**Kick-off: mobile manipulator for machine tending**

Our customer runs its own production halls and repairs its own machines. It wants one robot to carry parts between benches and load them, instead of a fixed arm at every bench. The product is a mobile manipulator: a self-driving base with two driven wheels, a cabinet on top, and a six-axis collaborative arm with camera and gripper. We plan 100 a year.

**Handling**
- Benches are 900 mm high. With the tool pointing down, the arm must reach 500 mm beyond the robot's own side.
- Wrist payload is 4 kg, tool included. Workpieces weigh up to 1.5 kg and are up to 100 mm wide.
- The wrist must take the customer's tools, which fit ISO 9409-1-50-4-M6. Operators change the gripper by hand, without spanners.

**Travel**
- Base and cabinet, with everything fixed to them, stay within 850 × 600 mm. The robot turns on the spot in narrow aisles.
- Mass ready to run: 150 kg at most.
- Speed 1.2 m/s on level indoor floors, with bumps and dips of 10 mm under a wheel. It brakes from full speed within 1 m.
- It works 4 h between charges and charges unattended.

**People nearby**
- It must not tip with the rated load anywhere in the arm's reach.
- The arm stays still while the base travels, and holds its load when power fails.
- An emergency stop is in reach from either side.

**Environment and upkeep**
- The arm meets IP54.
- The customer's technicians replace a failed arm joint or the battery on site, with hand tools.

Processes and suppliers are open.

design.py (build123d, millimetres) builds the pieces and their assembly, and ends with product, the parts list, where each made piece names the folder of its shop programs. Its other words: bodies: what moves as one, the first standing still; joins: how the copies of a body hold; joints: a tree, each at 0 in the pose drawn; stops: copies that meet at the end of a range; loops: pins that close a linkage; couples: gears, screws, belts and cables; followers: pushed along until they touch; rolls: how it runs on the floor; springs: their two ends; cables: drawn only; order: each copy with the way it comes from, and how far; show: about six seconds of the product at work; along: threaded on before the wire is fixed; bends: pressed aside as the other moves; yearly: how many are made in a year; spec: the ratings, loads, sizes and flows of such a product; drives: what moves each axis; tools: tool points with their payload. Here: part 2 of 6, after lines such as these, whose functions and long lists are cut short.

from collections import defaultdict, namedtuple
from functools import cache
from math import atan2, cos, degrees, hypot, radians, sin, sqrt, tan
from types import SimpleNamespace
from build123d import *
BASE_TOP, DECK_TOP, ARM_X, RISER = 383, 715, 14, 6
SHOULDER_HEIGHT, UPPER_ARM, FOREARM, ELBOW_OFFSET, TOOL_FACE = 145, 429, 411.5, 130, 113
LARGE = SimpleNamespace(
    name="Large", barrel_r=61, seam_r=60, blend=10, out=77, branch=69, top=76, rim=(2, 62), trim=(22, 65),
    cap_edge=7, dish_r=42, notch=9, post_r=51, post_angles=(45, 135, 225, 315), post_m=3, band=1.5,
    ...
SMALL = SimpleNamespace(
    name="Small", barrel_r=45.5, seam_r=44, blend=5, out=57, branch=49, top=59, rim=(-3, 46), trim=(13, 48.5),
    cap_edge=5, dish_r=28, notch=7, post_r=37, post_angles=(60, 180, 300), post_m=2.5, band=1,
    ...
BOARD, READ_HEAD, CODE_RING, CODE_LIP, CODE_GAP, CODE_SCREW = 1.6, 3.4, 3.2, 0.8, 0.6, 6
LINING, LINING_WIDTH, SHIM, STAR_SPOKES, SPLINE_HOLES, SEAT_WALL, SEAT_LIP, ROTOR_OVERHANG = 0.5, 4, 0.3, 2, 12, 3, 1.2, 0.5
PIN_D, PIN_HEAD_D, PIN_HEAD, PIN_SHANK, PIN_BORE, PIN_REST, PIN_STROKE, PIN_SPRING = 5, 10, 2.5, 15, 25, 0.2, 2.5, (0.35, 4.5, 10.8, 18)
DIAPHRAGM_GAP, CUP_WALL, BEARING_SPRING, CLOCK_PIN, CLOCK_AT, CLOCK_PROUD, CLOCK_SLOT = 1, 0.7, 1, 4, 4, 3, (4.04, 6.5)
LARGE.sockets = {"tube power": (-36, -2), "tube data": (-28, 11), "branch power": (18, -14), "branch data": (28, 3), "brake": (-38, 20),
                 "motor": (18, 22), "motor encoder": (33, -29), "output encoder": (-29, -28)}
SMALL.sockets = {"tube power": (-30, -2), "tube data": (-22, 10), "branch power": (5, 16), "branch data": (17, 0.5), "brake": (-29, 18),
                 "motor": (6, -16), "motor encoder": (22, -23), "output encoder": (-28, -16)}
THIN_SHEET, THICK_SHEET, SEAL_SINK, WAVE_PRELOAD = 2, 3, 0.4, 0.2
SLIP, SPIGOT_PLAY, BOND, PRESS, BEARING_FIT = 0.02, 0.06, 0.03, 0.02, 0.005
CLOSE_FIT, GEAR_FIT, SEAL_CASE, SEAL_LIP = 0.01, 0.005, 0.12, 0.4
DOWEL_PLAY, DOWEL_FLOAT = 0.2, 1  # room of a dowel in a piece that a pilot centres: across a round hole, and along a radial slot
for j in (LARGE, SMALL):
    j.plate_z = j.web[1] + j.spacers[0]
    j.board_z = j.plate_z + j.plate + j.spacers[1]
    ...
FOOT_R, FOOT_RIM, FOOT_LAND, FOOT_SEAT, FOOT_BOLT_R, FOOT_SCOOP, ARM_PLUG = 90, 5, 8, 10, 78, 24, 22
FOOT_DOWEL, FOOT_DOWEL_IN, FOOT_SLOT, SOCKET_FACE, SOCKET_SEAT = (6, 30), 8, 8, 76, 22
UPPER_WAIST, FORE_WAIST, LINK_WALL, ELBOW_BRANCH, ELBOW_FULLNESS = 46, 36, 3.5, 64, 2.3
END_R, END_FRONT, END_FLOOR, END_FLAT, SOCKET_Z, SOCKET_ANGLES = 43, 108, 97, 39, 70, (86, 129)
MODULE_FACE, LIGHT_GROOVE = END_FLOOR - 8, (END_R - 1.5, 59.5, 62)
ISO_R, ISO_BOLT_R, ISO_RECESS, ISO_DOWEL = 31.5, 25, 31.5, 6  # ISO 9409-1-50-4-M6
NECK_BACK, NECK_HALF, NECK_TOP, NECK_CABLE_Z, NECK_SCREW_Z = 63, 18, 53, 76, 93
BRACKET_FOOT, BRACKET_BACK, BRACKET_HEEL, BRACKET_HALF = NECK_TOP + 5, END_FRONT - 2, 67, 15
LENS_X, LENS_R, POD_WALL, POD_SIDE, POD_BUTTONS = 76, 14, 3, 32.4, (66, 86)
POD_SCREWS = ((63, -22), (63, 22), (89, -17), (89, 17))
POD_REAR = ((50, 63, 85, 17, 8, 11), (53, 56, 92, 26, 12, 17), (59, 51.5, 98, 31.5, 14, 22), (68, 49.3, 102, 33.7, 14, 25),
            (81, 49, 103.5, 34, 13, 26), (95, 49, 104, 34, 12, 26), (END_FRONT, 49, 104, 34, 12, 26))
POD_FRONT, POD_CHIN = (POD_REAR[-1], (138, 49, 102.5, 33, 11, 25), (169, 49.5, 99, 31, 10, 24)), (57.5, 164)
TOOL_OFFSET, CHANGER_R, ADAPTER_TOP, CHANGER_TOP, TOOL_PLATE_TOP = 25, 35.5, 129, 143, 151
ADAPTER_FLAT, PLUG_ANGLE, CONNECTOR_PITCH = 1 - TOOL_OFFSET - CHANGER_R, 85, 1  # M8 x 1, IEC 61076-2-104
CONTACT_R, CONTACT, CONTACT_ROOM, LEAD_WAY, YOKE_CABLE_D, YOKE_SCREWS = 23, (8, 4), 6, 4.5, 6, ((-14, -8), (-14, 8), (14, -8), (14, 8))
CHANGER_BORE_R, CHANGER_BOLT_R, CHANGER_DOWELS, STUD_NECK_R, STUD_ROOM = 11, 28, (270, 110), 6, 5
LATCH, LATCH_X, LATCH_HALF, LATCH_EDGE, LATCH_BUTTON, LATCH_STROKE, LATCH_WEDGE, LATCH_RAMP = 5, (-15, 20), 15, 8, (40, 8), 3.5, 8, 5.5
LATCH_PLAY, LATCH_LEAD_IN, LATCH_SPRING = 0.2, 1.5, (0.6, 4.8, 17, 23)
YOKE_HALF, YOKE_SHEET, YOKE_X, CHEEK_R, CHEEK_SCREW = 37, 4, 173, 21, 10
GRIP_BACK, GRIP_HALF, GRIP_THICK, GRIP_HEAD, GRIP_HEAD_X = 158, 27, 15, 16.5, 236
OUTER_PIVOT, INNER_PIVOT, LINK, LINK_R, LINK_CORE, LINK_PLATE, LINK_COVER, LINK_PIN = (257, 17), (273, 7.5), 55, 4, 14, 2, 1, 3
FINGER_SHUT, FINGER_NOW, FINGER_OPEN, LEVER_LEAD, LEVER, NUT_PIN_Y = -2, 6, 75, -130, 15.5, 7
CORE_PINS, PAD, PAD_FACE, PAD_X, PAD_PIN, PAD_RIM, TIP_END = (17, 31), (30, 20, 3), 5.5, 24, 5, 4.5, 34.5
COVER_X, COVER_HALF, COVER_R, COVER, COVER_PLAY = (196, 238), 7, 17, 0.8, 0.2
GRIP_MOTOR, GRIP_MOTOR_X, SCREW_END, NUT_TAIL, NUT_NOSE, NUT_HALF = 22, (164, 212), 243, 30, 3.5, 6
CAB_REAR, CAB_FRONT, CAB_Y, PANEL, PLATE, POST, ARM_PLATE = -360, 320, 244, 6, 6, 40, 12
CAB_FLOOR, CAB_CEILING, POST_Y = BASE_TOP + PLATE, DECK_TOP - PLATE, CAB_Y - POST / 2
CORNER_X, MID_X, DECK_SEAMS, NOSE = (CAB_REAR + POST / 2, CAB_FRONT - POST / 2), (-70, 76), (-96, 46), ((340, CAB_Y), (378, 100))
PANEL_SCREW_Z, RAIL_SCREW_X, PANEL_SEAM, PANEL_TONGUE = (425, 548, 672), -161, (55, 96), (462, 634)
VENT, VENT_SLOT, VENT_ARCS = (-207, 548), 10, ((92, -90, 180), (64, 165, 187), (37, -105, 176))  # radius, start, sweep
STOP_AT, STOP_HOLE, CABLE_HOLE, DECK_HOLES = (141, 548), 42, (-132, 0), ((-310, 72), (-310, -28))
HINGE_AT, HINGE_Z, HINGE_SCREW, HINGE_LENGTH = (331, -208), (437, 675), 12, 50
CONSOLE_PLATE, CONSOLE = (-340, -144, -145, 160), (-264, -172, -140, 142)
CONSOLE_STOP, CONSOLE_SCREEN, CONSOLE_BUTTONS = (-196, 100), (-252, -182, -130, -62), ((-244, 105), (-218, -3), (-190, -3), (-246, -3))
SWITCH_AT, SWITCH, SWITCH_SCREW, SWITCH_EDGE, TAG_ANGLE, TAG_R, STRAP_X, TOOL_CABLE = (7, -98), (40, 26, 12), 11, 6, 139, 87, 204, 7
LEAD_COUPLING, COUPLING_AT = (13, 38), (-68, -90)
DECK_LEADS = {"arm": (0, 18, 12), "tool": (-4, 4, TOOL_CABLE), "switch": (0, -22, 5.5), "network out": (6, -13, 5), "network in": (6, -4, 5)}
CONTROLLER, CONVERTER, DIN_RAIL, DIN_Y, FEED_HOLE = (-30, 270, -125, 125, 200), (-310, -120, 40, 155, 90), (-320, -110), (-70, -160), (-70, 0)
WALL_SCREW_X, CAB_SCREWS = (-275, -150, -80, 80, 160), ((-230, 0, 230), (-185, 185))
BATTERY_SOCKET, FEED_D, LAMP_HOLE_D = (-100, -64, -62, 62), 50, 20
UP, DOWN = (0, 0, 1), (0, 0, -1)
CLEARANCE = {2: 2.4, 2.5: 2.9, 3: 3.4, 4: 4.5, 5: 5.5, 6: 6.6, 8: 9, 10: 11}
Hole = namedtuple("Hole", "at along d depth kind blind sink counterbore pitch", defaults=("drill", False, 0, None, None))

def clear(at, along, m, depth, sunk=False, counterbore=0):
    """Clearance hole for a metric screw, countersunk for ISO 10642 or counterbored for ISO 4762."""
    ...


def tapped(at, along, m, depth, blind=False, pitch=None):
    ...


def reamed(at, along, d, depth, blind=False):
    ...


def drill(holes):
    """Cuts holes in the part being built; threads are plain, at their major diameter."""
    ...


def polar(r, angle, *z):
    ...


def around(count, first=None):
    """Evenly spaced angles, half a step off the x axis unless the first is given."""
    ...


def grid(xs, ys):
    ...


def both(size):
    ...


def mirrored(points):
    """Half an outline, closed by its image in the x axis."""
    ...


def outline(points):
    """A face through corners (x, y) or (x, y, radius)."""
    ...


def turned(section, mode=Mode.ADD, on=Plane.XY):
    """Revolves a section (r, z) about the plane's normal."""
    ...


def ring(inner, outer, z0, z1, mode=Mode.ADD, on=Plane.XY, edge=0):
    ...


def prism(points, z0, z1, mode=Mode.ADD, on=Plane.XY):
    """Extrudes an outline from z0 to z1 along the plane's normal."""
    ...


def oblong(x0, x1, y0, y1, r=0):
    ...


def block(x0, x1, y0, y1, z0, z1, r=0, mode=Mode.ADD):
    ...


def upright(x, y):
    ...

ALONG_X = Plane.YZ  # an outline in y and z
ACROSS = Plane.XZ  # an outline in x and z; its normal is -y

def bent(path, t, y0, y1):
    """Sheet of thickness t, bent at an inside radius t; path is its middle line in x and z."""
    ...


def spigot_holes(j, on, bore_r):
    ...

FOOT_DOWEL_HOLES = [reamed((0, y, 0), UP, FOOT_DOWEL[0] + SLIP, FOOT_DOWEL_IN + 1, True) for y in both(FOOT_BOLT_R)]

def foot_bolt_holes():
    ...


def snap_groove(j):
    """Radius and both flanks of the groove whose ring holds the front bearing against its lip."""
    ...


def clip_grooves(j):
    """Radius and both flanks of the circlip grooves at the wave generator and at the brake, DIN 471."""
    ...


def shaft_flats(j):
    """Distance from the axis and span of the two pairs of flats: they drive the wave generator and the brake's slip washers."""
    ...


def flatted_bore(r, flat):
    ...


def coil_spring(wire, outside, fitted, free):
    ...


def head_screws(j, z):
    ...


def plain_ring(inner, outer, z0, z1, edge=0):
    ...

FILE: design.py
def make_stator(j):
    inner, outer, slots = j.gap_r + 1.5, j.stator_r - 2.5, 18
    with BuildPart() as part:
        ring(j.gap_r + 0.5, j.stator_r, *j.stack)
        with BuildSketch(Plane.XY.offset(j.stack[0] - j.winding)):
            with PolarLocations(0, slots):
                add(outline(mirrored([polar(inner, -8.5), polar(outer, -8.5)])))
        extrude(amount=j.stack[1] - j.stack[0] + 2 * j.winding)
    return part.part


def make_rotor(j):
    return plain_ring(j.bearing[0] / 2 + 1.5 + BOND, j.gap_r, j.stack[0] - ROTOR_OVERHANG, j.stack[1] + ROTOR_OVERHANG, 0.5)


def bearing_ring(j, seat_r, play, edge):
    """The balls are drawn as a ridge on the outer ring, in the inner ring's raceway."""
    r, width = j.bearing[0] / 2 + 2 - play, j.bearing[2]
    with BuildPart() as part:
        turned([(seat_r, 0, edge), (r, 0), (r, width / 2 - 1.2), (r - 0.8, width / 2), (r, width / 2 + 1.2), (r, width), (seat_r, width, edge)])
    return part.part


def make_bearing_inner(j):
    return bearing_ring(j, j.bearing[0] / 2, 0.1, 0)


def make_bearing_outer(j):
    return bearing_ring(j, j.bearing[1] / 2, 0, 0.3)


def make_snap_ring(j):
    r, z, _ = snap_groove(j)
    with BuildPart() as part:
        ring(r - 2.6, r, z, z + j.snap_ring[1])
        block(0, 2 * r, -3, 3, z, 0, mode=Mode.SUBTRACT)
    return part.part


def make_wave_generator(j):
    """Its hub lies between the front bearing's inner ring and a circlip. The cam and its bearing are drawn round."""
    hub_r, rim_r, recess_r = j.end_r + 2.5, j.pitch_r - 0.8, j.bearing[1] / 2 + SEAT_WALL + 0.7
    foot, recess = j.cam_top - j.cam, j.front_bearing - SEAT_LIP - 0.7
    with BuildPart() as part:
        turned([(0, foot), (rim_r, foot, 0.5), (rim_r, j.cam_top, 0.5), (recess_r, j.cam_top), (recess_r, recess), (0, recess)])
        ring(0, hub_r, j.hub_end, j.front_bearing)
        extrude(flatted_bore(j.end_r, shaft_flats(j)[0][0] + CLOSE_FIT), -j.out, mode=Mode.SUBTRACT)
    return part.part


def spline_holes(j, angles):
    return [clear(polar(j.spline_circle_r, a, j.spline_top), DOWN, j.gear_m, j.spline[1], counterbore=1.1 * j.gear_m) for a in angles]


def make_circular_spline(j):
    outer, teeth = j.spline[0] / 2, j.pitch_r + 0.1
    with BuildPart() as part:
        turned([(outer, j.spline_foot, 0.3), (outer, j.spline_top, 0.4), (teeth, j.spline_top), (teeth, j.spline_foot, 0.5)])
        drill(spline_holes(j, around(SPLINE_HOLES)))
        if j is LARGE:  # the rim centres it, so the dowel takes its torque in a radial slot
            with BuildSketch(Plane.XY.offset(j.spline_foot)), Locations((j.gear_circle_r, 0)):
                SlotCenterToCenter(DOWEL_FLOAT, j.dowel + SLIP)
            extrude(amount=j.spline[1], mode=Mode.SUBTRACT)
    return part.part


def flexspline_holes(j):
    return [clear(polar(j.cup_circle_r, a, j.cup_floor + j.boss[2]), DOWN, j.cup_m, j.boss[2]) for a in around(j.cup_screws)]


def make_flexspline(j):
    """Only its boss lies on the output hub: the diaphragm is free to flex."""
    bore, boss_r, boss_top, web = j.boss[0] / 2, j.boss[1] / 2, j.cup_floor + j.boss[2], j.cup_floor + DIAPHRAGM_GAP
    with BuildPart() as part:
        turned([(bore, j.cup_floor, 0.3), (boss_r, j.cup_floor), (boss_r, web), (j.pitch_r, web), (j.pitch_r, j.cam_top), (j.pitch_r - CUP_WALL, j.cam_top),
                (j.pitch_r - CUP_WALL, web + CUP_WALL), (boss_r, web + CUP_WALL), (boss_r, boss_top), (bore, boss_top)])
        drill(flexspline_holes(j))
    return part.part


def roller_ring(j, seat_r, r):
    """The rollers are drawn as a ridge on the inner ring, in the outer ring's raceway."""
    middle, ridge = j.roller_top - j.roller[2] / 2, j.roller[2] // 4
    with BuildPart() as part:
        turned([(seat_r, j.roller_face, 0.4), (r, j.roller_face), (r, middle - ridge), (r + ridge, middle), (r, middle + ridge), (r, j.roller_top), (seat_r, j.roller_top, 0.4)])
    return part.part


def make_roller_outer(j):
    return roller_ring(j, j.roller[1] / 2, j.roller_r + 0.05)


def make_roller_inner(j):
    return roller_ring(j, j.roller[0] / 2, j.roller_r)


def shaft_seal(shaft_r, bore_r, z0, z1):
    """At its free size; its open side, toward z1, faces the grease."""
    case, lip = bore_r + SEAL_CASE, shaft_r - SEAL_LIP
    with BuildPart() as part:
        turned([(shaft_r + 0.5, z0), (case, z0, 0.3), (case, z1, 0.3), (bore_r - 1, z1), (bore_r - 1, z0 + 1), (shaft_r + 1.2, z0 + 1), (lip + 1.2, z0 + 2), (lip, z0 + 1.8)])
    return part.part


def make_lip_seal(j):
    """It is pressed home against the crossed roller bearing."""
    return shaft_seal(j.lip_seal[0] / 2, j.lip_seal[1] / 2, j.seal_face, j.roller_face)


def make_nose_seal(j):
    """It runs on the rotor shaft's nose, and keeps the gear's grease out of the hollow shaft and off the brake."""
    return shaft_seal(j.nose_r, j.nose_seal[1] / 2, j.nose, j.pilot_end)


def make_bearing_spring(j):
    """It presses on the outer ring of the floating rear bearing; its waves are left out."""
    top = j.web[0] + j.bearing[2]
    return plain_ring(j.bearing[1] / 2 - 2.2, j.bearing[1] / 2 - 0.2, top - BEARING_SPRING - WAVE_PRELOAD, top)


def make_wave_washer(j):
    """Its turns lie crest to crest, and press on the upper slip washer."""
    trough, pitch = j.star[1] + LINING + j.washer - WAVE_PRELOAD, (j.wave + WAVE_PRELOAD) / j.wave_turns
    strip, rise = ACROSS * outline(oblong(j.end_r - 2, j.end_r + 6, trough, trough + j.wave_strip)), pitch - j.wave_strip
    wave = ((0, 0), (20, 0), (60, rise), (80, rise), (120, 0))
    with BuildPart() as part:
        for turn in range(j.wave_turns):
            for start in around(3, 60 * turn):
                loft([Pos(0, 0, turn * pitch + height) * Rot(0, 0, start + a) * strip for a, height in wave], ruled=True)
        ring(j.end_r + 0.2, j.end_r + 3.5, 0, j.shaft_end, Mode.INTERSECT)
    return part.part


def make_lining(j):
    return plain_ring(j.end_r + 0.2, j.end_r + LINING_WIDTH, 0, LINING)


def make_shim(j):
    """Its thickness is chosen to set the torque at which the star slips."""
    top = clip_grooves(j)[1][2] - j.clip[1]
    return plain_ring(j.end_r + 0.05, j.shim_d / 2, top - SHIM, top)


def make_circlip(j):
    r, _, top = clip_grooves(j)[1]
    with BuildPart() as part:
        ring(r, j.end_r + 2.8, top - j.clip[1], top)
        block(0, 2 * r, -1.5, 1.5, 0, top, mode=Mode.SUBTRACT)
    return part.part


def code_screw(j, seat_r, end):
    return tapped((-j.code_r, 0, end - CODE_RING / 2), (1, 0, 0), 2, j.code_r - seat_r + 0.2)


def code_ring(j, seat_r, bore_r, end):
    """Its lip lies on the end of the shaft and sets the read head's gap; a set screw holds it."""
    seat, lip = seat_r + CLOSE_FIT, end + CODE_LIP
    with BuildPart() as part:
        turned([(seat, end - CODE_RING), (j.code_r, end - CODE_RING), (j.code_r, end), (seat + 1, end), (seat + 1, lip), (bore_r, lip), (bore_r, end), (seat, end)])
        drill([code_screw(j, seat_r, end)])
    return part.part


def make_motor_code_ring(j):
    return code_ring(j, j.end_r, j.shaft_bore / 2, j.shaft_end)


def make_output_code_ring(j):
    return code_ring(j, j.tube[0] / 2, j.tube[0] / 2 - j.tube[1], j.tube_end)


def motor_head_holes(j):
    return [tapped(at, DOWN, 2, READ_HEAD) for at in head_screws(j, j.plate_z)]


def output_head_holes(j):
    return [clear(at, DOWN, 2, READ_HEAD) for at in head_screws(j, j.plate_z + j.plate + READ_HEAD)]


def read_head(j, holes):
    top = holes[0].at[2]
    with BuildPart() as part:
        ring(j.code_r - 4, j.code_r + 8, top - READ_HEAD, top)
        prism([(0, 0), polar(j.out, 235), polar(j.out, 295)], 0, top, Mode.INTERSECT)
        drill(holes)
    return part.part


def make_motor_read_head(j):
    return read_head(j, motor_head_holes(j))


def make_output_read_head(j):
    return read_head(j, output_head_holes(j))


def make_solenoid(j):
    d, length = j.solenoid
    with BuildPart() as part:
        turned([(1.05, -j.plate), (3.5, -j.plate), (3.5, 0), (d / 2, 0), (d / 2, length, 0.5), (1.05, length), (1.05, 12 + PIN_STROKE),
                (2.55, 12 + PIN_STROKE), (2.55, 1.5), (1.05, 1.5)])
    return part.part


def make_plunger(j):
    """Its tip only bears on the brake pin. With the cap off, a finger on its tail frees the joint without power."""
    tip, tail = PIN_REST + PIN_HEAD - j.plate - j.spacers[0], j.solenoid[1] + 0.5
    with BuildPart() as part:
        turned([(0, tip), (1, tip, 0.3), (1, 1.5), (2.5, 1.5), (2.5, 12), (1, 12), (1, tail, 0.3), (0, tail)])
    return part.part


def flanged_bush(bore_r, outer_r, length, flange_r, flange):
    with BuildPart() as part:
        turned([(bore_r, -length), (outer_r, -length, 0.3), (outer_r, 0), (flange_r, 0), (flange_r, flange), (bore_r, flange)])
    return part.part


def grommet(hole_d, length):
    r = hole_d / 2
    return flanged_bush(r - 1, 1.025 * r, length, r + 1.5, 1)


def make_tube_bush(j):
    r = j.tube[0] / 2
    return flanged_bush(r + 0.04, r + 1 + PRESS, 3, r + 3, 1)


# ================================================================ end module and camera
END_SPIGOT = Plane((0, 0, SMALL.out), (1, 0, 0), DOWN)
END_SECTION = [(SMALL.throat_r, SMALL.out - SMALL.socket + 0.2), (SMALL.spigot_r - SPIGOT_PLAY, SMALL.out - SMALL.socket + 0.2, 0.5), (SMALL.spigot_r - SPIGOT_PLAY, SMALL.out),
               (END_R, SMALL.out, 0.5), (END_R, END_FRONT, 2), (ISO_R, END_FRONT), (ISO_R, TOOL_FACE, 0.5), (ISO_RECESS / 2, TOOL_FACE, 0.5),
               (ISO_RECESS / 2, TOOL_FACE - 5), (0, TOOL_FACE - 5), (0, END_FLOOR), (SMALL.throat_r, END_FLOOR)]
INWARD = (-1, 0, 0)
LIGHT_HOLE = Hole((-LIGHT_GROOVE[0], 0, sum(LIGHT_GROOVE[1:]) / 2), (1, 0, 0), 2.4, 8)


def end_module_holes():
    return [*(tapped(polar(ISO_BOLT_R, a, TOOL_FACE), DOWN, 6, 11, True) for a in around(4)), reamed((ISO_BOLT_R, 0, TOOL_FACE), DOWN, ISO_DOWEL, 6, True),
            *(tapped((END_FLAT, y, NECK_SCREW_Z), INWARD, 4, 7) for y in both(9)), Hole((END_FLAT, 0, NECK_CABLE_Z), INWARD, 12, 6), LIGHT_HOLE,
            *(tapped(polar(END_R, a, SOCKET_Z), polar(-1, a, 0), 8, 9.5, pitch=CONNECTOR_PITCH) for a in SOCKET_ANGLES), *spigot_holes(SMALL, END_SPIGOT, SMALL.throat_r)]


def make_end_module():
    with BuildPart() as part:
        turned(END_SECTION)
        ring(LIGHT_GROOVE[0], END_R, *LIGHT_GROOVE[1:], Mode.SUBTRACT)
        block(END_FLAT, END_R, -END_R, END_R, NECK_BACK, TOOL_FACE, mode=Mode.SUBTRACT)
        drill(end_module_holes())
    return part.part


def make_indicator_ring():
    return plain_ring(LIGHT_GROOVE[0] + BOND, END_R, *LIGHT_GROOVE[1:])


def neck_outline(play=0):
    half = NECK_HALF + play
    return [(-half, NECK_BACK - play, 12), (half, NECK_BACK - play, 12), (half, END_FRONT + play), (-half, END_FRONT + play)]


def neck_holes():
    return [*(clear((NECK_TOP, y, NECK_SCREW_Z), INWARD, 4, NECK_TOP - END_FLAT) for y in both(9)), Hole((NECK_TOP, 0, NECK_CABLE_Z), INWARD, 12, NECK_TOP - END_FLAT)]


def make_camera_neck():
    with BuildPart() as part:
        prism(neck_outline(), END_FLAT, NECK_TOP, on=ALONG_X)
        drill(neck_holes())
    return part.part


BRACKET_FOOT_HOLES = [clear((BRACKET_FOOT, y, NECK_SCREW_Z), INWARD, 4, BRACKET_FOOT - NECK_TOP) for y in both(9)]
BRACKET_WEB = END_FRONT + 2 - BRACKET_BACK
CAMERA_HOLES = [clear((LENS_X, y, BRACKET_BACK), UP, 3, BRACKET_WEB) for y in both(8.5)]
CAMERA_BRACKET_HOLES = [*BRACKET_FOOT_HOLES, Hole((BRACKET_FOOT, 0, NECK_CABLE_Z), INWARD, 12, BRACKET_FOOT - NECK_TOP), *CAMERA_HOLES,
                        Hole((LENS_X, 0, BRACKET_BACK), UP, 8, BRACKET_WEB), *(clear((x, y, BRACKET_BACK), UP, 3, BRACKET_WEB) for x, y in POD_SCREWS)]
CAMERA_THREADS = [tapped((LENS_X, y, END_FRONT + 2), UP, 3, 6) for y in both(8.5)]


def make_camera_bracket():
    """It carries camera and pod; its foot bears on the neck on both sides of its screws."""
    with BuildPart() as part:
        prism(mirrored([(NECK_TOP, -BRACKET_HALF), (BRACKET_FOOT, -27, 3), (84, -27, 6), (96, -20, 2)]), BRACKET_BACK, BRACKET_BACK + BRACKET_WEB)
        block(NECK_TOP, BRACKET_FOOT, *both(BRACKET_HALF), BRACKET_HEEL, BRACKET_BACK)
        drill(CAMERA_BRACKET_HOLES)
    return part.part


def pod_body(rows, inset=0):
    with BuildPart() as body:
        loft([Pos(0, 0, z + inset * max(0, 68 - z) / 18) * outline(mirrored([(x0 + inset, inset - half, low - inset), (x1 - inset, inset - half, high - inset)]))
              for z, x0, x1, half, low, high in rows])
    return body.part


def pod_buttons():
    """Planes that face out of the pod, one at each button."""
    return [*(Plane((LENS_X, y, z), z_dir=(0, y, 0)) for y, z in grid(both(POD_SIDE), POD_BUTTONS)), Plane((74, 0, POD_REAR[0][0]), z_dir=DOWN)]


def make_pod_rear():
    with BuildPart() as part:
        for x, y in POD_SCREWS:
            ring(0, 4.5, 0, BRACKET_BACK, on=upright(x, y))
        add(pod_body(POD_REAR, POD_WALL / 2), mode=Mode.INTERSECT)
        add(pod_body(POD_REAR).cut(pod_body(POD_REAR, POD_WALL)))
        prism(neck_outline(0.3), END_FLAT, NECK_TOP + 2.5, Mode.SUBTRACT, ALONG_X)
        for side in both(1):
            prism(oblong(LENS_X - 11, LENS_X + 11, 50, END_FRONT - 4, 10.5), side * POD_SIDE, side * END_R, Mode.SUBTRACT, ACROSS)
        drill([*(Hole(tuple(p.origin), tuple(-p.z_dir), 10.3, 5) for p in pod_buttons()), *(Hole((x, y, BRACKET_BACK), DOWN, 4, 8) for x, y in POD_SCREWS)])
    return part.part


POD_HOLES = [clear((x, y, POD_FRONT[-1][0]), DOWN, 3, 60, counterbore=8.5) for x, y in POD_SCREWS]


def pod_front_room():
    x, z = POD_CHIN
    with BuildPart() as room:
        add(pod_body(POD_FRONT, POD_WALL))
        split(bisect_by=Plane.XY.offset(POD_FRONT[-1][0] - POD_WALL), keep=Keep.BOTTOM)
        block(0, x + 2.5, -40, 40, z - POD_WALL, 2 * z, mode=Mode.SUBTRACT)
    return room.part


def make_pod_front():
    nose = POD_FRONT[-1][0]
    with BuildPart() as part:
        add(pod_body(POD_FRONT))
        chamfer(part.faces().sort_by(Axis.Z)[-1].edges(), 1.5)
        add(pod_front_room(), mode=Mode.SUBTRACT)
        block(0, POD_CHIN[0], -40, 40, POD_CHIN[1], nose, mode=Mode.SUBTRACT)
        for x, y in POD_SCREWS:
            ring(0, 4.5, END_FRONT + 2, nose - 2, on=upright(x, y))
        for side in both(1):
            prism([(side * 32, END_FRONT + 2), (side * 29.4, nose), (side * 40, nose), (side * 40, END_FRONT + 2)], END_R, POD_CHIN[0] + 1.5, Mode.SUBTRACT, ALONG_X)
        drill([*POD_HOLES, Hole((LENS_X, 0, nose), DOWN, 2 * LENS_R + 0.2, POD_WALL)])
    return part.part

def make_camera():
    with BuildPart() as part:
        block(LENS_X - 12, LENS_X + 12, -12, 12, END_FRONT + 2, 142, 2)
        ring(0, 9, 142, 161, on=upright(LENS_X, 0), edge=1)
        drill(CAMERA_THREADS)
    return part.part


def make_ring_light():
    with BuildPart() as part:
        turned([(0, -6), (LENS_R + 1.5, -6), (LENS_R + 1.5, -POD_WALL), (LENS_R, -POD_WALL), (LENS_R, 0, 0.4), (9, 0), (7, -2), (0, -2)])
    return part.part


def make_pod_button():
    with BuildPart() as part:
        turned([(0, -5), (5, -5, 0.4), (5, 0), (7, 0), (7, 2, 0.8), (4.6, 2), (4.6, 3, 0.6), (0, 3)])
    return part.part


def make_tool_socket():
    with BuildPart() as part:
        ring(0, 4, -11, 0)
        prism([(*polar(6.3, a), 0.6) for a in around(6)], 0, 5)
    return part.part


def make_tool_module():
    return plain_ring(0, 24, MODULE_FACE, END_FLOOR, 1)


# ================================================================ tool adapter and quick changer
ADAPTER_BOLTS = [clear(polar(ISO_BOLT_R, a, ADAPTER_TOP), DOWN, 6, ADAPTER_TOP - TOOL_FACE, counterbore=9) for a in around(4)]
CHANGER_BOLTS = [clear(polar(CHANGER_BOLT_R, a, CHANGER_TOP), DOWN, 5, CHANGER_TOP - ADAPTER_TOP, counterbore=6) for a in around(4)]
TAB_SCREW_Z = (TOOL_FACE + 4.5, ADAPTER_TOP - 4.5)


def adapter_holes():
    return [*ADAPTER_BOLTS, *(tapped((h.at[0] - TOOL_OFFSET, h.at[1], ADAPTER_TOP), DOWN, 5, 10, True) for h in CHANGER_BOLTS),
            *(reamed((h.at[0] - TOOL_OFFSET, *h.at[1:]), DOWN, 4 + SLIP, 7, True) for h in KEY_HOLES),
            reamed((ISO_BOLT_R, 0, TOOL_FACE), UP, ISO_DOWEL + 0.02, 7, True), *(tapped((ADAPTER_FLAT, 0, z), (1, 0, 0), 3, 7, True) for z in TAB_SCREW_Z)]


def make_tool_adapter():
    lean = 90 - degrees(atan2(CHANGER_R - ISO_R, sqrt(TOOL_OFFSET ** 2 - (CHANGER_R - ISO_R) ** 2)))
    (x0, y0), (x1, y1) = polar(CHANGER_R, lean), polar(ISO_R, lean)
    with BuildPart() as part:
        with BuildSketch(Plane.XY.offset(TOOL_FACE)):
            Circle(ISO_R)
            with Locations((-TOOL_OFFSET, 0)):
                Circle(CHANGER_R)
            add(outline(mirrored([(x0 - TOOL_OFFSET, y0), (x1, y1)])))
            split(bisect_by=ALONG_X.offset(ADAPTER_FLAT))
        extrude(amount=ADAPTER_TOP - TOOL_FACE)
        turned([(0, TOOL_FACE - 3), (ISO_RECESS / 2 - SLIP, TOOL_FACE - 3, 0.5), (ISO_RECESS / 2 - SLIP, TOOL_FACE), (0, TOOL_FACE)])
        ring(0, CHANGER_BORE_R + 1, ADAPTER_TOP - STUD_ROOM, ADAPTER_TOP, Mode.SUBTRACT, upright(-TOOL_OFFSET, 0))
        drill(adapter_holes())
    return part.part


# The tool plate's stud pushes the sprung latch aside with its nose. The latch's slow wedge then runs in behind the stud's head,
# draws the faces together and locks itself; a thumb on its button frees the tool.
LATCH_Z, LATCH_SLOPE = ADAPTER_TOP + LATCH_PLAY, tan(radians(LATCH_WEDGE))
LATCH_TOP, LATCH_LIP, SPRING_WALL = LATCH_Z + LATCH, LATCH_Z + LATCH_RAMP * LATCH_SLOPE, LATCH_X[0] - LATCH_SPRING[2]
LATCH_WAYS = [oblong(LATCH_X[0] - LATCH_STROKE, LATCH_X[1] + LATCH_EDGE - STUD_NECK_R, *both(LATCH_HALF + 0.2), 2.6), oblong(0, LATCH_BUTTON[0], *both(LATCH_BUTTON[1] + 0.2)),
              oblong(SPRING_WALL + 1, 0, *both(3)), oblong(SPRING_WALL, SPRING_WALL + 6, *both(5.5), 2.6)]
LATCH_WINDOW = mirrored([(-LATCH_EDGE, -CHANGER_BORE_R - 0.3, 1), (CHANGER_BORE_R + LATCH_STROKE + 0.5, -CHANGER_BORE_R - 0.3, 9)])
CHANGER_SECTION = [(CHANGER_BORE_R, ADAPTER_TOP), (CHANGER_R, ADAPTER_TOP, 1), (CHANGER_R, CHANGER_TOP, 1), (18.8, CHANGER_TOP), (18.3, CHANGER_TOP - 0.5),
                   (CHANGER_BORE_R, CHANGER_TOP - 0.5, 0.8)]
PLUG_HOLE = tapped(polar(CHANGER_R, PLUG_ANGLE, (ADAPTER_TOP + CHANGER_TOP) / 2), polar(-1, PLUG_ANGLE, 0), 8, 8, True, CONNECTOR_PITCH)
CONTACT_SEATS = [Hole(polar(CONTACT_R, PLUG_ANGLE, CHANGER_TOP), along, CONTACT_ROOM, depth, blind=along is DOWN, counterbore=CONTACT)
                 for along, depth in ((DOWN, 10), (UP, TOOL_PLATE_TOP - CHANGER_TOP))]
KEY_HOLES = [reamed(polar(CHANGER_BOLT_R, a, ADAPTER_TOP), UP, 4 - PRESS, CHANGER_TOP - ADAPTER_TOP) for a in CHANGER_DOWELS]
CHANGER_HOLES = [*CHANGER_BOLTS, CONTACT_SEATS[0], *KEY_HOLES]
STUD_R, STUD_TIP, STUD_GROOVE_TOP = CHANGER_BORE_R - SLIP, ADAPTER_TOP - STUD_ROOM + 0.8, LATCH_TOP + 0.3
STUD_FLANK = [(r, LATCH_LIP - (r - LATCH_EDGE) * LATCH_SLOPE) for r in (STUD_R, STUD_NECK_R)]
TOOL_PLATE_SECTION = [(0, STUD_TIP), (STUD_R, STUD_TIP, 4.2), *STUD_FLANK, (STUD_NECK_R, STUD_GROOVE_TOP), (STUD_R, STUD_GROOVE_TOP), (STUD_R, CHANGER_TOP),
                      (CHANGER_R, CHANGER_TOP, 1), (CHANGER_R, TOOL_PLATE_TOP, 2), (0, TOOL_PLATE_TOP)]
TOOL_PLATE_HOLES = [*(tapped((x, y, TOOL_PLATE_TOP), DOWN, 5, TOOL_PLATE_TOP - CHANGER_TOP) for y, x in YOKE_SCREWS), CONTACT_SEATS[1],
                    reamed((*KEY_HOLES[0].at[:2], CHANGER_TOP), UP, 4.03, 4.5, True)]


def make_changer():
    with BuildPart() as part:
        turned(CHANGER_SECTION)
        for room in LATCH_WAYS:
            prism(room, ADAPTER_TOP, LATCH_TOP, Mode.SUBTRACT)
        drill([*CHANGER_HOLES, PLUG_HOLE])
    return part.part


def latch_blank():
    (back, front), (tip, half) = LATCH_X, LATCH_BUTTON
    with BuildPart() as part:
        prism(mirrored([(back, -LATCH_HALF, 3), (front, -LATCH_HALF, 3), (front, -half, 0.8), (tip, -half, 3)]), LATCH_Z, LATCH_TOP)
        prism(LATCH_WINDOW, LATCH_Z, LATCH_TOP, Mode.SUBTRACT)
    return part.part


def make_changer_latch():
    with BuildPart() as part:
        add(latch_blank())
        chamfer(part.faces().sort_by(Axis.Z)[-1].inner_wires()[0].edges(), LATCH_LEAD_IN)
        prism([(-LATCH_EDGE - LATCH_RAMP, LATCH_Z), (-LATCH_EDGE, LATCH_Z), (-LATCH_EDGE, LATCH_LIP)], *both(LATCH_HALF), Mode.SUBTRACT, ACROSS)
    return part.part


def make_latch_spring():
    return coil_spring(*LATCH_SPRING)


def make_tool_plate():
    with BuildPart() as part:
        turned(TOOL_PLATE_SECTION)
        with BuildSketch(Plane.XY.offset(TOOL_PLATE_TOP)):
            SlotCenterPoint(polar(CONTACT_R / 2, PLUG_ANGLE), (0, 0), LEAD_WAY)
        extrude(amount=1 - LEAD_WAY, mode=Mode.SUBTRACT)
        drill(TOOL_PLATE_HOLES)
    return part.part


def make_tool_contacts():
    return plain_ring(0, CONTACT[0] / 2 - BOND, 0, CONTACT[1], 0.3)


def make_tool_plug():
    with BuildPart() as part:
        turned([(0, -6), (4, -6), (4, 0), (5.5, 0), (5.5, 6), (6.5, 6), (6.5, 19, 2), (0, 19)])
        turned([(0, 0), (5.2, 0), (4.5, 24, 1), (0, 24)], on=ALONG_X.shift_origin((0, 0, 12)))
    return part.part


CABLE_TAB, TIE_AT = [(-6, 1), (14, 1), (14, 30)], (113, 20)
TAB_HOLES = [clear((0, z, 2), DOWN, 3, 2) for z in TAB_SCREW_Z]


def make_cable_tab():
    with BuildPart() as part:
        bent(CABLE_TAB, THIN_SHEET, 80, 160)
        prism([(TOOL_FACE, 0), (ADAPTER_TOP, 0), (ADAPTER_TOP, 7), (150, 7, 1), (117, 30, 4), (100, 30, 4), (91, 20, 3), (TOOL_FACE, 7)], -10, 20, Mode.INTERSECT, ALONG_X)
        drill([*TAB_HOLES, *(Hole((13, TIE_AT[0] + z, TIE_AT[1]), (1, 0, 0), 4, 2) for z in both(7))])
    return part.part


def make_cable_tie():
    """It passes both holes of the tab and holds the tool cable."""
    with BuildPart() as part:
        for grow, mode in ((1, Mode.ADD), (0, Mode.SUBTRACT)):
            back, half = 12.95 - grow, 6.7 + grow
            prism([(back, -half), (15.2, -half), (25 + 1.6 * grow, 0, 3.6 + grow), (15.2, half), (back, half)], -1.2, 1.2, mode)
    return part.part


# ================================================================ gripper
YOKE_MID, YOKE_FLOOR = YOKE_HALF - YOKE_SHEET / 2, TOOL_PLATE_TOP + YOKE_SHEET / 2
YOKE = [(-YOKE_MID, YOKE_X + CHEEK_R), (-YOKE_MID, YOKE_FLOOR), (YOKE_MID, YOKE_FLOOR), (YOKE_MID, YOKE_X + CHEEK_R)]
YOKE_HOLES = [clear((x, y, TOOL_PLATE_TOP + YOKE_SHEET), DOWN, 5, YOKE_SHEET) for x, y in YOKE_SCREWS]
CHEEK_HOLES = [Hole((x * YOKE_HALF, y, YOKE_X), (-x, 0, 0), CLEARANCE[4], YOKE_SHEET) for x, y in grid(both(1), both(CHEEK_SCREW))]
LINK_ROOM = LINK_CORE / 2 + LINK_PLATE + LINK_COVER + 0.15


def nut_x(finger):
    """Where the nut's pins stand when the links stand at this angle."""
    return OUTER_PIVOT[0] + (OUTER_PIVOT[1] - NUT_PIN_Y) * tan(radians(finger + LEVER_LEAD + 90))


GRIP_PINS = [*mirrored([OUTER_PIVOT, INNER_PIVOT]), (nut_x(FINGER_OPEN) + NUT_NOSE + LINK_PIN / 2, 0)]
GREASE_PORT = tapped((221, GRIP_HALF, 4), (0, -1, 0), 3, 5, True)  # it leads to the lead screw; a set screw closes it
SHELL_SCREWS = [clear((x, 20, GRIP_THICK), DOWN, 3, GRIP_THICK, counterbore=5) for x in (188, 226)]


def make_gripper_yoke():
    with BuildPart() as part:
        bent(YOKE, YOKE_SHEET, -CHEEK_R - 1, CHEEK_R + 1)
        with BuildSketch(ALONG_X):
            with Locations((0, YOKE_X)):
                Circle(CHEEK_R - 0.1)
                Rectangle(34, 2 * CHEEK_R, align=(Align.CENTER, Align.MAX))
        extrude(amount=YOKE_HALF, both=True, mode=Mode.INTERSECT)
        drill([*YOKE_HOLES, *CHEEK_HOLES, Hole((0, 0, TOOL_PLATE_TOP), UP, YOKE_CABLE_D, YOKE_SHEET)])
    return part.part


CHEEK_DISC = YOKE_HALF - YOKE_SHEET - GRIP_HALF
CHEEK_DISC_HOLES = [clear((x, 0, 0), UP, 4, CHEEK_DISC) for x in both(CHEEK_SCREW)]


def make_cheek_disc():
    with BuildPart() as part:
        ring(0, GRIP_THICK, 0, CHEEK_DISC)
        drill(CHEEK_DISC_HOLES)
    return part.part


def gripper_shell_holes():
    return [*SHELL_SCREWS, *(tapped((h.at[0], -h.at[1], 0), UP, 3, 8, True) for h in SHELL_SCREWS),
            *(reamed((x, y, LINK_ROOM), UP, LINK_PIN, 4, True) for x, y in GRIP_PINS),
            *(tapped((YOKE_X, y * GRIP_HALF, CHEEK_SCREW), (0, -y, 0), 4, 8, True) for y in both(1)),
            GREASE_PORT, Hole(GREASE_PORT.at, GREASE_PORT.along, 2.5, GRIP_HALF - NUT_HALF)]


def keyhole(play):
    """Outline of the cover plate on each face of the gripper."""
    with BuildSketch(Plane.XY.offset(GRIP_THICK - COVER)) as shape:
        add(outline(oblong(COVER_X[0] - play, COVER_X[1], *both(COVER_HALF + play), 2 + play)))
        with Locations((COVER_X[1], 0)):
            Circle(COVER_R + play)
    return shape.sketch


def make_gripper_cover():
    with BuildPart() as part:
        extrude(keyhole(0), COVER)
    return part.part


def make_gripper_shell():
    """One half of the body; the other is the same piece turned over."""
    half, (back, front) = GRIP_MOTOR / 2 + 0.05, GRIP_MOTOR_X
    with BuildPart() as part:
        prism(mirrored([(GRIP_BACK, -GRIP_HALF, 5), (231, -GRIP_HALF, 25), (243, -32.5, 14), (263, -32.5, 16), (282, -14, 14)]), 0, GRIP_HEAD)
        block(0, GRIP_HEAD_X, -40, 40, GRIP_THICK, GRIP_HEAD, mode=Mode.SUBTRACT)
        block(back - 0.05, front + 0.05, -half, half, 0, half, 2.5, Mode.SUBTRACT)
        block(GRIP_BACK - 5, SCREW_END, -3.5, 3.5, 0, 3.5, mode=Mode.SUBTRACT)
        block(nut_x(FINGER_SHUT) - NUT_TAIL, 250, -NUT_HALF - 0.05, NUT_HALF + 0.05, 0, LINK_CORE / 2 - 0.1, 2.2, Mode.SUBTRACT)
        prism(mirrored([(240, -23, 4), (250, -23), (250, -40), (290, -40)]), 0, LINK_ROOM, Mode.SUBTRACT)
        extrude(keyhole(COVER_PLAY), GRIP_HEAD, mode=Mode.SUBTRACT)
        drill(gripper_shell_holes())
    return part.part


def make_gripper_motor():
    half = GRIP_MOTOR / 2
    with BuildPart() as part:
        block(*GRIP_MOTOR_X, -half, half, -half, half, 2.5)
        ring(0, 3.03, GRIP_MOTOR_X[1] - 10, GRIP_MOTOR_X[1], Mode.SUBTRACT, ALONG_X)
    return part.part


def make_lead_screw():
    return plain_ring(0, 3, GRIP_MOTOR_X[1] - 9.9, SCREW_END, 0.5)


SLIDER = LINK_CORE / 2 - 0.15  # half the thickness of what moves between the link plates
PAD_CHANNEL = SLIDER + 0.1  # half the room for the finger tip inside the pad's rim
NUT_HOLES = [*(reamed((0, y, SLIDER), DOWN, LINK_PIN - 0.03, 2 * SLIDER) for y in both(NUT_PIN_Y)), tapped((-NUT_TAIL, 0, 0), (1, 0, 0), 6, 26, True)]
TIP_PINS = [(0, 0), (OUTER_PIVOT[0] - INNER_PIVOT[0], OUTER_PIVOT[1] - INNER_PIVOT[1])]
TIP_HOLES = [*(reamed((x, y, SLIDER), DOWN, LINK_PIN - 0.03, 2 * SLIDER) for x, y in TIP_PINS), *(reamed((PAD_X + x, 2, 0), (0, -1, 0), 4 - PRESS, 5) for x in both(PAD_PIN))]


def make_drive_nut():
    with BuildPart() as part:
        prism(mirrored([(-NUT_TAIL, -NUT_HALF, 2.3), (-7.5, -NUT_HALF, 3.5), (-2.5, -10.5, 2), (NUT_NOSE, -10.5, 2)]), -SLIDER, SLIDER)
        drill(NUT_HOLES)
    return part.part


def make_finger_tip():
    back = PAD[2] - PAD_FACE
    with BuildPart() as part:
        prism([(-21.5, 8, 3.5), (-1, -4, 3.5), (4, -4, 3), (8, back, 4), (TIP_END, back), (TIP_END, 2, 2), (12, 2, 8), (-17.5, 15, 3.5)], -SLIDER, SLIDER)
        drill(TIP_HOLES)
    return part.part


def make_finger_pad():
    """Its rim wraps the finger tip's sides and end."""
    with BuildPart() as part:
        with BuildSketch():
            SlotOverall(*PAD[:2])
        extrude(amount=PAD[2] + PAD_RIM)
        block(-PAD[0], TIP_END - PAD_X + 0.1, *both(PAD_CHANNEL), PAD[2], PAD[2] + PAD_RIM, mode=Mode.SUBTRACT)
        drill([Hole((x, 0, 0), UP, 4, PAD[2]) for x in both(PAD_PIN)])
    return part.part


LINK_HOLES = [*(reamed((x, 0, LINK_PLATE), DOWN, LINK_PIN + 0.03, LINK_PLATE) for x in (0, LINK)), *(reamed((x, 0, LINK_PLATE), DOWN, 1.98, LINK_PLATE) for x in CORE_PINS)]
CORE_HOLES = [Hole((x, 0, LINK_CORE / 2), DOWN, 1.95, LINK_CORE) for x in CORE_PINS]


def link_plate(lever):
    with BuildPart() as part:
        with BuildSketch():
            SlotCenterPoint((LINK / 2, 0), (LINK, 0), 2 * LINK_R)
            if lever:
                add(outline(oblong(0, LEVER, -3.8, 3.8, 1.5)), rotation=LEVER_LEAD)
                SlotCenterPoint(polar(LEVER, LEVER_LEAD), polar(9.7, LEVER_LEAD), LINK_PIN + 0.2, mode=Mode.SUBTRACT)
        extrude(amount=LINK_PLATE)
        drill(LINK_HOLES)
    return part.part


def make_lever_plate():
    return link_plate(True)


def make_link_plate():
    return link_plate(False)


def make_link_core():
    with BuildPart() as part:
        block(CORE_PINS[0] - 9, CORE_PINS[1] + 6, 0.5 - LINK_R, LINK_R - 0.5, -LINK_CORE / 2, LINK_CORE / 2, 2)
        drill(CORE_HOLES)
    return part.part


def make_link_cover():
    with BuildPart() as part:
        with BuildSketch():
            SlotCenterPoint((LINK / 2, 0), (LINK, 0), 2 * LINK_R)
        extrude(amount=LINK_COVER)
        drill([Hole((x, 0, 0), UP, LINK_PIN + 0.4, LINK_COVER) for x in (0, LINK)])
    return part.part


# ================================================================ park switch, and the strap of the tool cable
COLLAR, COLLAR_NECK, COLLAR_WALL, COLLAR_EAR, COLLAR_GAP, CARRIER_TOP, CARRIER_WALL, CARRIER_HALF = 21, 11, 6, 76, 0.8, 44, 6, 25
SWITCH_HOLES = [clear((x, 0, SWITCH[2]), DOWN, 4, SWITCH[2]) for x in both(SWITCH_SCREW)]
EAR_HOLES = [clear((9, y, COLLAR - 5), INWARD, 4, 18) for y in both(COLLAR_EAR)]
CARRIER_HOLES = [clear((TAG_R, y, CARRIER_TOP), DOWN, 4, CARRIER_WALL) for y in both(SWITCH_SCREW)]


def collar_half(carrier):
    """The collar grips the mouth of the J2 housing, and runs clear over the band beside it."""
    r = LARGE.barrel_r
    with BuildPart() as part:
        ring(0, r + COLLAR_WALL, 0, COLLAR)
        block(-9, 9, -COLLAR_EAR - 7, COLLAR_EAR + 7, 0, COLLAR, 2)
        if carrier:
            tip, under_plate = TAG_R + SWITCH[1] - SWITCH_EDGE, CARRIER_TOP - CARRIER_WALL
            prism([(r - 6, 0), (r + 6, 0), (r + 17, under_plate - 12), (r + 17, under_plate, 2), (tip, under_plate), (tip, CARRIER_TOP, 1),
                   (r + 0.5, CARRIER_TOP), (r + 0.5, COLLAR), (r - 6, COLLAR)], -CARRIER_HALF, CARRIER_HALF, on=ACROSS)
            drill(CARRIER_HOLES)
        else:
            prism([(0, 0), *(polar(2 * r, a - TAG_ANGLE) for a in (-40, 0, 40))], COLLAR_NECK, COLLAR, Mode.SUBTRACT)  # room for the branch
        ring(0, r - PRESS, 0, COLLAR, Mode.SUBTRACT)
        drill(EAR_HOLES)
        split(bisect_by=(ALONG_X if carrier else -ALONG_X).offset(COLLAR_GAP))
    return part.part


def make_collar_half():
    return collar_half(False)


def make_actuator_carrier():
    return collar_half(True)


def make_park_switch():
    """The switch and its tag have the same case."""
    length, width, height = SWITCH
    with BuildPart() as part:
        block(-length / 2, length / 2, -SWITCH_EDGE, width - SWITCH_EDGE, 0, height, 4)
        drill(SWITCH_HOLES)
    return part.part


DECK_SHEET, SWITCH_Z = 4, 18
DECK_BRACKET = [(-29, DECK_SHEET / 2), (DECK_SHEET / 2, DECK_SHEET / 2), (DECK_SHEET / 2, 37)]
DECK_BRACKET_HOLES = [*(clear((-21, y, DECK_SHEET), DOWN, 4, DECK_SHEET) for y in both(20)), *(tapped((0, y, SWITCH_Z), (1, 0, 0), 4, DECK_SHEET) for y in both(SWITCH_SCREW))]


def make_deck_bracket():
    with BuildPart() as part:
        bent(DECK_BRACKET, DECK_SHEET, -27, 27)
        drill(DECK_BRACKET_HOLES)
    return part.part


def make_lead_coupling():
    (d, length), bore = LEAD_COUPLING, DECK_LEADS["network out"][2] / 2 + 0.1
    with BuildPart() as part:
        turned([(bore, 0), (d / 2, 0, 0.8), (d / 2, 9, 0.8), (d / 2 - 1.5, 9), (d / 2 - 1.5, 10), (d / 2, 10, 0.8), (d / 2, 26), (bore + 1.5, length), (bore, length)])
    return part.part


STRAP_EYE = FORE_WAIST + 2.5 + TOOL_CABLE / 2


def make_strap():
    with BuildPart() as part:
        ring(FORE_WAIST, FORE_WAIST + 2.4, -13, 13)
        ring(TOOL_CABLE / 2 + 0.1, TOOL_CABLE / 2 + 2, -6, 6, on=upright(STRAP_EYE, 0))
    return part.part


# ================================================================ cabinet
RAIL_X = (CORNER_X[0] + POST / 2, MID_X[0] - POST / 2)
RAIL_BOLT_X = (RAIL_X[0] + 35, RAIL_X[1] - 35)
POST_VOIDS = [oblong(x - 6, x + 6, y - 6, y + 6, 2) for x, y in grid(both(10.5), both(10.5))]
HINGE_SCREW_Z = [z + step for z, step in grid(HINGE_Z, both(HINGE_SCREW))]


def unit_holes(size, z):
    """Holes in the 3 mm mounting flange of a cased unit."""
    x0, x1, y0, y1, _ = size
    return [clear((x, y, z + 3), DOWN, 5, 3) for x, y in grid((x0 + 20, x1 - 20), (y0 - 10, y1 + 10))]


def under(holes, z, m, depth):
    """Tapped holes under a row of clearance holes."""
    return [tapped((*h.at[:2], z), DOWN, m, depth) for h in holes]


DIN_HOLES = [clear((x, y, CAB_FLOOR + 1), DOWN, 5, 1) for x, y in grid((DIN_RAIL[0] + 10, DIN_RAIL[1] - 10), DIN_Y)]
POST_BOLTS = [clear((x, y, BASE_TOP), UP, 6, PLATE, sunk=True) for x, y in grid(CORNER_X + MID_X, both(POST_Y))]
RAIL_BOLTS = [clear((x, y, BASE_TOP), UP, 6, PLATE, sunk=True) for x, y in grid(RAIL_BOLT_X, both(POST_Y))]
CAB_BOLTS = [clear((x, y, CAB_FLOOR), DOWN, 8, PLATE) for x, y in grid(*CAB_SCREWS)]
ARM_PLATE_BOLTS = [clear((x, y, CAB_CEILING), DOWN, 6, ARM_PLATE, sunk=True) for x, y in grid(MID_X, both(POST_Y))]
CORNER_BOLTS = [clear((x, y, DECK_TOP), DOWN, 6, PLATE, sunk=True) for x, y in grid(CORNER_X, both(POST_Y))]
DECK_BOLTS = [clear((x, y, DECK_TOP), DOWN, 5, PLATE, sunk=True) for x, y in mirrored([(-106, 180), (-25, 215), (116, POST_Y), (116, 110)])]
FOOT_BOLTS = [clear((ARM_X + h.at[0], h.at[1], DECK_TOP), DOWN, 10, PLATE) for h in foot_bolt_holes()]
ARM_DOWEL_HOLES = [Hole((ARM_X, h.at[1], DECK_TOP), DOWN, CLEARANCE[6], PLATE) for h in FOOT_DOWEL_HOLES]
CONSOLE_PLATE_HOLES = [clear((x, y, DECK_TOP + 3), DOWN, 4, 3) for x, y in grid((CONSOLE_PLATE[0] + 9, CONSOLE_PLATE[1] - 9), (CONSOLE_PLATE[2] + 10, CONSOLE_PLATE[3] - 10))]
CONSOLE_HOLES = [clear((x, y, DECK_TOP + 5), DOWN, 3, 2) for x, y in grid((CONSOLE[0] + 5, CONSOLE[1] - 5), (CONSOLE[2] + 5, CONSOLE[3] - 5))]
DECK_BRACKET_AT = Pos(*SWITCH_AT, DECK_TOP) * Rot(0, 0, 90)


def console_cutout(play):
    x0, x1, y0, y1 = CONSOLE
    return oblong(x0 + 6 - play, x1 - 6 + play, y0 + 14 - play, y1 - 14 + play, 4)


def cabinet_plan(x0=CAB_REAR, x1=None):
    return mirrored([(x0, CAB_Y), *([(x1, CAB_Y)] if x1 else [(*corner, 6) for corner in NOSE])])


def cabinet_floor_holes():
    return [*POST_BOLTS, *RAIL_BOLTS, *CAB_BOLTS, Hole((*FEED_HOLE, CAB_FLOOR), DOWN, FEED_D, PLATE),
            *under([*unit_holes(CONTROLLER, 0), *unit_holes(CONVERTER, 0), *DIN_HOLES], CAB_FLOOR, 5, PLATE)]


def plate(points, z0, z1, holes, on=Plane.XY):
    with BuildPart() as part:
        prism(points, z0, z1, on=on)
        drill(holes)
    return part.part


def make_cabinet_floor():
    return plate(cabinet_plan(), BASE_TOP, CAB_FLOOR, cabinet_floor_holes())


def arm_plate_holes():
    return [*ARM_PLATE_BOLTS, *under(DECK_BOLTS, CAB_CEILING, 5, ARM_PLATE), *under(FOOT_BOLTS, CAB_CEILING, 10, ARM_PLATE),
            *(reamed((*h.at[:2], CAB_CEILING), DOWN, FOOT_DOWEL[0] - PRESS, ARM_PLATE) for h in ARM_DOWEL_HOLES)]


def make_arm_plate():
    return plate(oblong(-115, 130, 1 - CAB_Y, CAB_Y - 1, 6), CAB_CEILING - ARM_PLATE, CAB_CEILING, arm_plate_holes())


def deck_holes(x0, x1):
    bracket = [tapped(tuple((DECK_BRACKET_AT * Pos(*h.at[:2], 0)).position), DOWN, 4, PLATE) for h in DECK_BRACKET_HOLES[:2]]
    holes = [*CORNER_BOLTS, *DECK_BOLTS, *FOOT_BOLTS, *ARM_DOWEL_HOLES, *bracket, *under(CONSOLE_PLATE_HOLES, DECK_TOP, 4, PLATE)]
    return [h for h in holes if x0 < h.at[0] < x1]


def make_rear_deck():
    with BuildPart() as part:
        prism(cabinet_plan(CAB_REAR, DECK_SEAMS[0] - 0.4), CAB_CEILING, DECK_TOP)
        prism(console_cutout(1), CAB_CEILING, DECK_TOP, Mode.SUBTRACT)
        block(CABLE_HOLE[0] - 10, CABLE_HOLE[0] + 12, -30, 30, CAB_CEILING, DECK_TOP, 10, Mode.SUBTRACT)
        drill([*deck_holes(CAB_REAR, DECK_SEAMS[0]), *(Hole((x, y, DECK_TOP), DOWN, 9, PLATE) for x, y in DECK_HOLES),
               *(Hole((*h.at[:2], DECK_TOP), DOWN, 6, PLATE) for h in CONSOLE_HOLES)])
    return part.part


def make_deck_grommet():
    """A slit rubber plate under the deck's hole; it grips each cable and keeps it off the edge."""
    with BuildPart() as part:
        with BuildSketch():
            RectangleRounded(32, 76, 5)
            for x, y, d in DECK_LEADS.values():
                with Locations((x, y)):
                    Circle(d / 2 - 0.1, mode=Mode.SUBTRACT)
                    Rectangle(32, 0.5, align=(Align.MIN if x > 0 else Align.MAX, Align.CENTER), mode=Mode.SUBTRACT)
        extrude(amount=-5)
    return part.part


def make_middle_deck():
    return plate(cabinet_plan(DECK_SEAMS[0] + 0.4, DECK_SEAMS[1] - 0.4), CAB_CEILING, DECK_TOP, deck_holes(*DECK_SEAMS))


def make_front_deck():
    return plate(cabinet_plan(DECK_SEAMS[1] + 0.4), CAB_CEILING, DECK_TOP, deck_holes(DECK_SEAMS[1], CAB_FRONT))


def make_riser():
    with BuildPart() as part:
        ring(FOOT_R / 2, FOOT_R, 0, RISER)
        drill([*(clear((*h.at[:2], RISER), DOWN, 10, RISER) for h in foot_bolt_holes()), *(clear(h.at, UP, 6, RISER) for h in FOOT_DOWEL_HOLES)])
    return part.part


CONSOLE_THREADS = under(CONSOLE_HOLES, DECK_TOP + 3, 3, 3)
BUTTON_THREADS = [tapped((x, y, DECK_TOP + 5), DOWN, 16, 14) for x, y in CONSOLE_BUTTONS]


def make_console_plate():
    with BuildPart() as part:
        block(*CONSOLE_PLATE, DECK_TOP, DECK_TOP + 3, 6)
        prism(console_cutout(1), DECK_TOP, DECK_TOP + 3, Mode.SUBTRACT)
        drill([*CONSOLE_PLATE_HOLES, *CONSOLE_THREADS, *(Hole((x, y, DECK_TOP), UP, 9, 3) for x, y in DECK_HOLES)])
    return part.part


def make_console():
    with BuildPart() as part:
        block(*CONSOLE, DECK_TOP + 3, DECK_TOP + 5, 5)
        prism(console_cutout(0), DECK_TOP - 30, DECK_TOP + 3)
        drill([*CONSOLE_HOLES, Hole((*CONSOLE_STOP, DECK_TOP + 5), DOWN, 22.4, 2), Hole((*CONSOLE_STOP, DECK_TOP + 3), DOWN, 33, 40), *BUTTON_THREADS])
    return part.part


def make_display():
    with BuildPart() as part:
        block(*CONSOLE_SCREEN, DECK_TOP + 5, DECK_TOP + 5.6, 2)
    return part.part


def make_console_button():
    with BuildPart() as part:
        turned([(0, -12), (8, -12, 0.8), (8, 0), (9.5, 0), (9.5, 3, 1), (7, 3), (7, 6, 1), (0, 6)])
    return part.part


def make_stop_button():
    """A 40 mm mushroom head for a 22 mm hole, IEC 60947-5-5."""
    with BuildPart() as part:
        turned([(0, -36), (10, -36, 1), (10, -12), (11, -12), (11, 0), (15, 0), (15, 7), (20, 7, 1), (20, 21, 3), (0, 22.5)])
    return part.part


def make_stop_nut():
    return plain_ring(11, 14.5, -8, -2, 0.5)


def frame_profile():
    """The frame's 40 x 40 extrusion, with a screw port for M6."""
    with BuildSketch() as profile:
        RectangleRounded(POST, POST, 3)
        add([outline(void) for void in POST_VOIDS], mode=Mode.SUBTRACT)
        Circle(2.5, mode=Mode.SUBTRACT)
    return profile.face()


def profile_bar(length, holes):
    with BuildPart() as part:
        extrude(frame_profile(), length)
        drill(holes)
    return part.part


def face_holes(angle, heights, m=5):
    return [tapped(polar(POST / 2, angle, z), polar(-1, angle, 0), m, 11.5, True) for z in heights]

def post_holes(length, *faces):
    ends = [tapped((0, 0, 0), UP, 6, 21), tapped((0, 0, length), DOWN, 6, 21)]
    return ends + [hole for angle, heights in faces for hole in face_holes(angle, [z - CAB_FLOOR for z in heights])]


CORNER_POST, MID_POST, RAIL = CAB_CEILING - CAB_FLOOR, CAB_CEILING - CAB_FLOOR - ARM_PLATE, RAIL_X[1] - RAIL_X[0] - 1
STOP_SCREW_Z = [STOP_AT[1] + step for step in both(16)]
CORNER_POST_HOLES = post_holes(CORNER_POST, (0, PANEL_SCREW_Z), (90, PANEL_SCREW_Z))
HINGE_POST_HOLES = post_holes(CORNER_POST, (0, HINGE_SCREW_Z), (270, PANEL_SCREW_Z))
MID_POST_HOLES = post_holes(MID_POST, (0, STOP_SCREW_Z), (90, PANEL_SCREW_Z), (270, PANEL_SCREW_Z))
RAIL_HOLES = [*face_holes(270, [x - RAIL_X[0] - 0.5 for x in RAIL_BOLT_X], 6), *(h for a in (0, 180) for h in face_holes(a, [RAIL_SCREW_X - RAIL_X[0] - 0.5]))]


def make_corner_post():
    return profile_bar(CORNER_POST, CORNER_POST_HOLES)


def make_hinge_post():
    return profile_bar(CORNER_POST, HINGE_POST_HOLES)


def make_middle_post():
    return profile_bar(MID_POST, MID_POST_HOLES)


def make_frame_rail():
    return profile_bar(RAIL, RAIL_HOLES)


# Side panels lie in x and y, which are the cabinet's length and height.
REAR_SIDE_SCREWS = [*grid(CORNER_X[:1], PANEL_SCREW_Z), (MID_X[1], PANEL_SCREW_Z[1]), (RAIL_SCREW_X, CAB_FLOOR + POST / 2)]
FRONT_SIDE_SCREWS = [*grid(CORNER_X[1:], PANEL_SCREW_Z), *grid(MID_X[1:], PANEL_SCREW_Z[::2])]


def panel_outline(end, gap):
    (x0, x1), (z0, z1) = PANEL_SEAM, PANEL_TONGUE
    return [(end, BASE_TOP), (x0 + gap, BASE_TOP, 2), (x0 + gap, z0 - gap, 4), (x1 + gap, z0 - gap, 4), (x1 + gap, z1 + gap, 4),
            (x0 + gap, z1 + gap, 4), (x0 + gap, DECK_TOP, 2), (end, DECK_TOP)]


def make_rear_side_panel():
    with BuildPart() as part:
        with BuildSketch():
            add(outline(panel_outline(CAB_REAR + 0.5, -0.6)))
            for r, start, sweep_angle in VENT_ARCS:
                arc = Edge.make_three_point_arc(*(Vector(VENT) + polar(r, start + sweep_angle * k / 2) for k in range(3)))
                SlotArc(arc, VENT_SLOT, mode=Mode.SUBTRACT)
        extrude(amount=PANEL)
        drill([Hole((x, z, 0), UP, 6, PANEL) for x, z in REAR_SIDE_SCREWS])
    return part.part
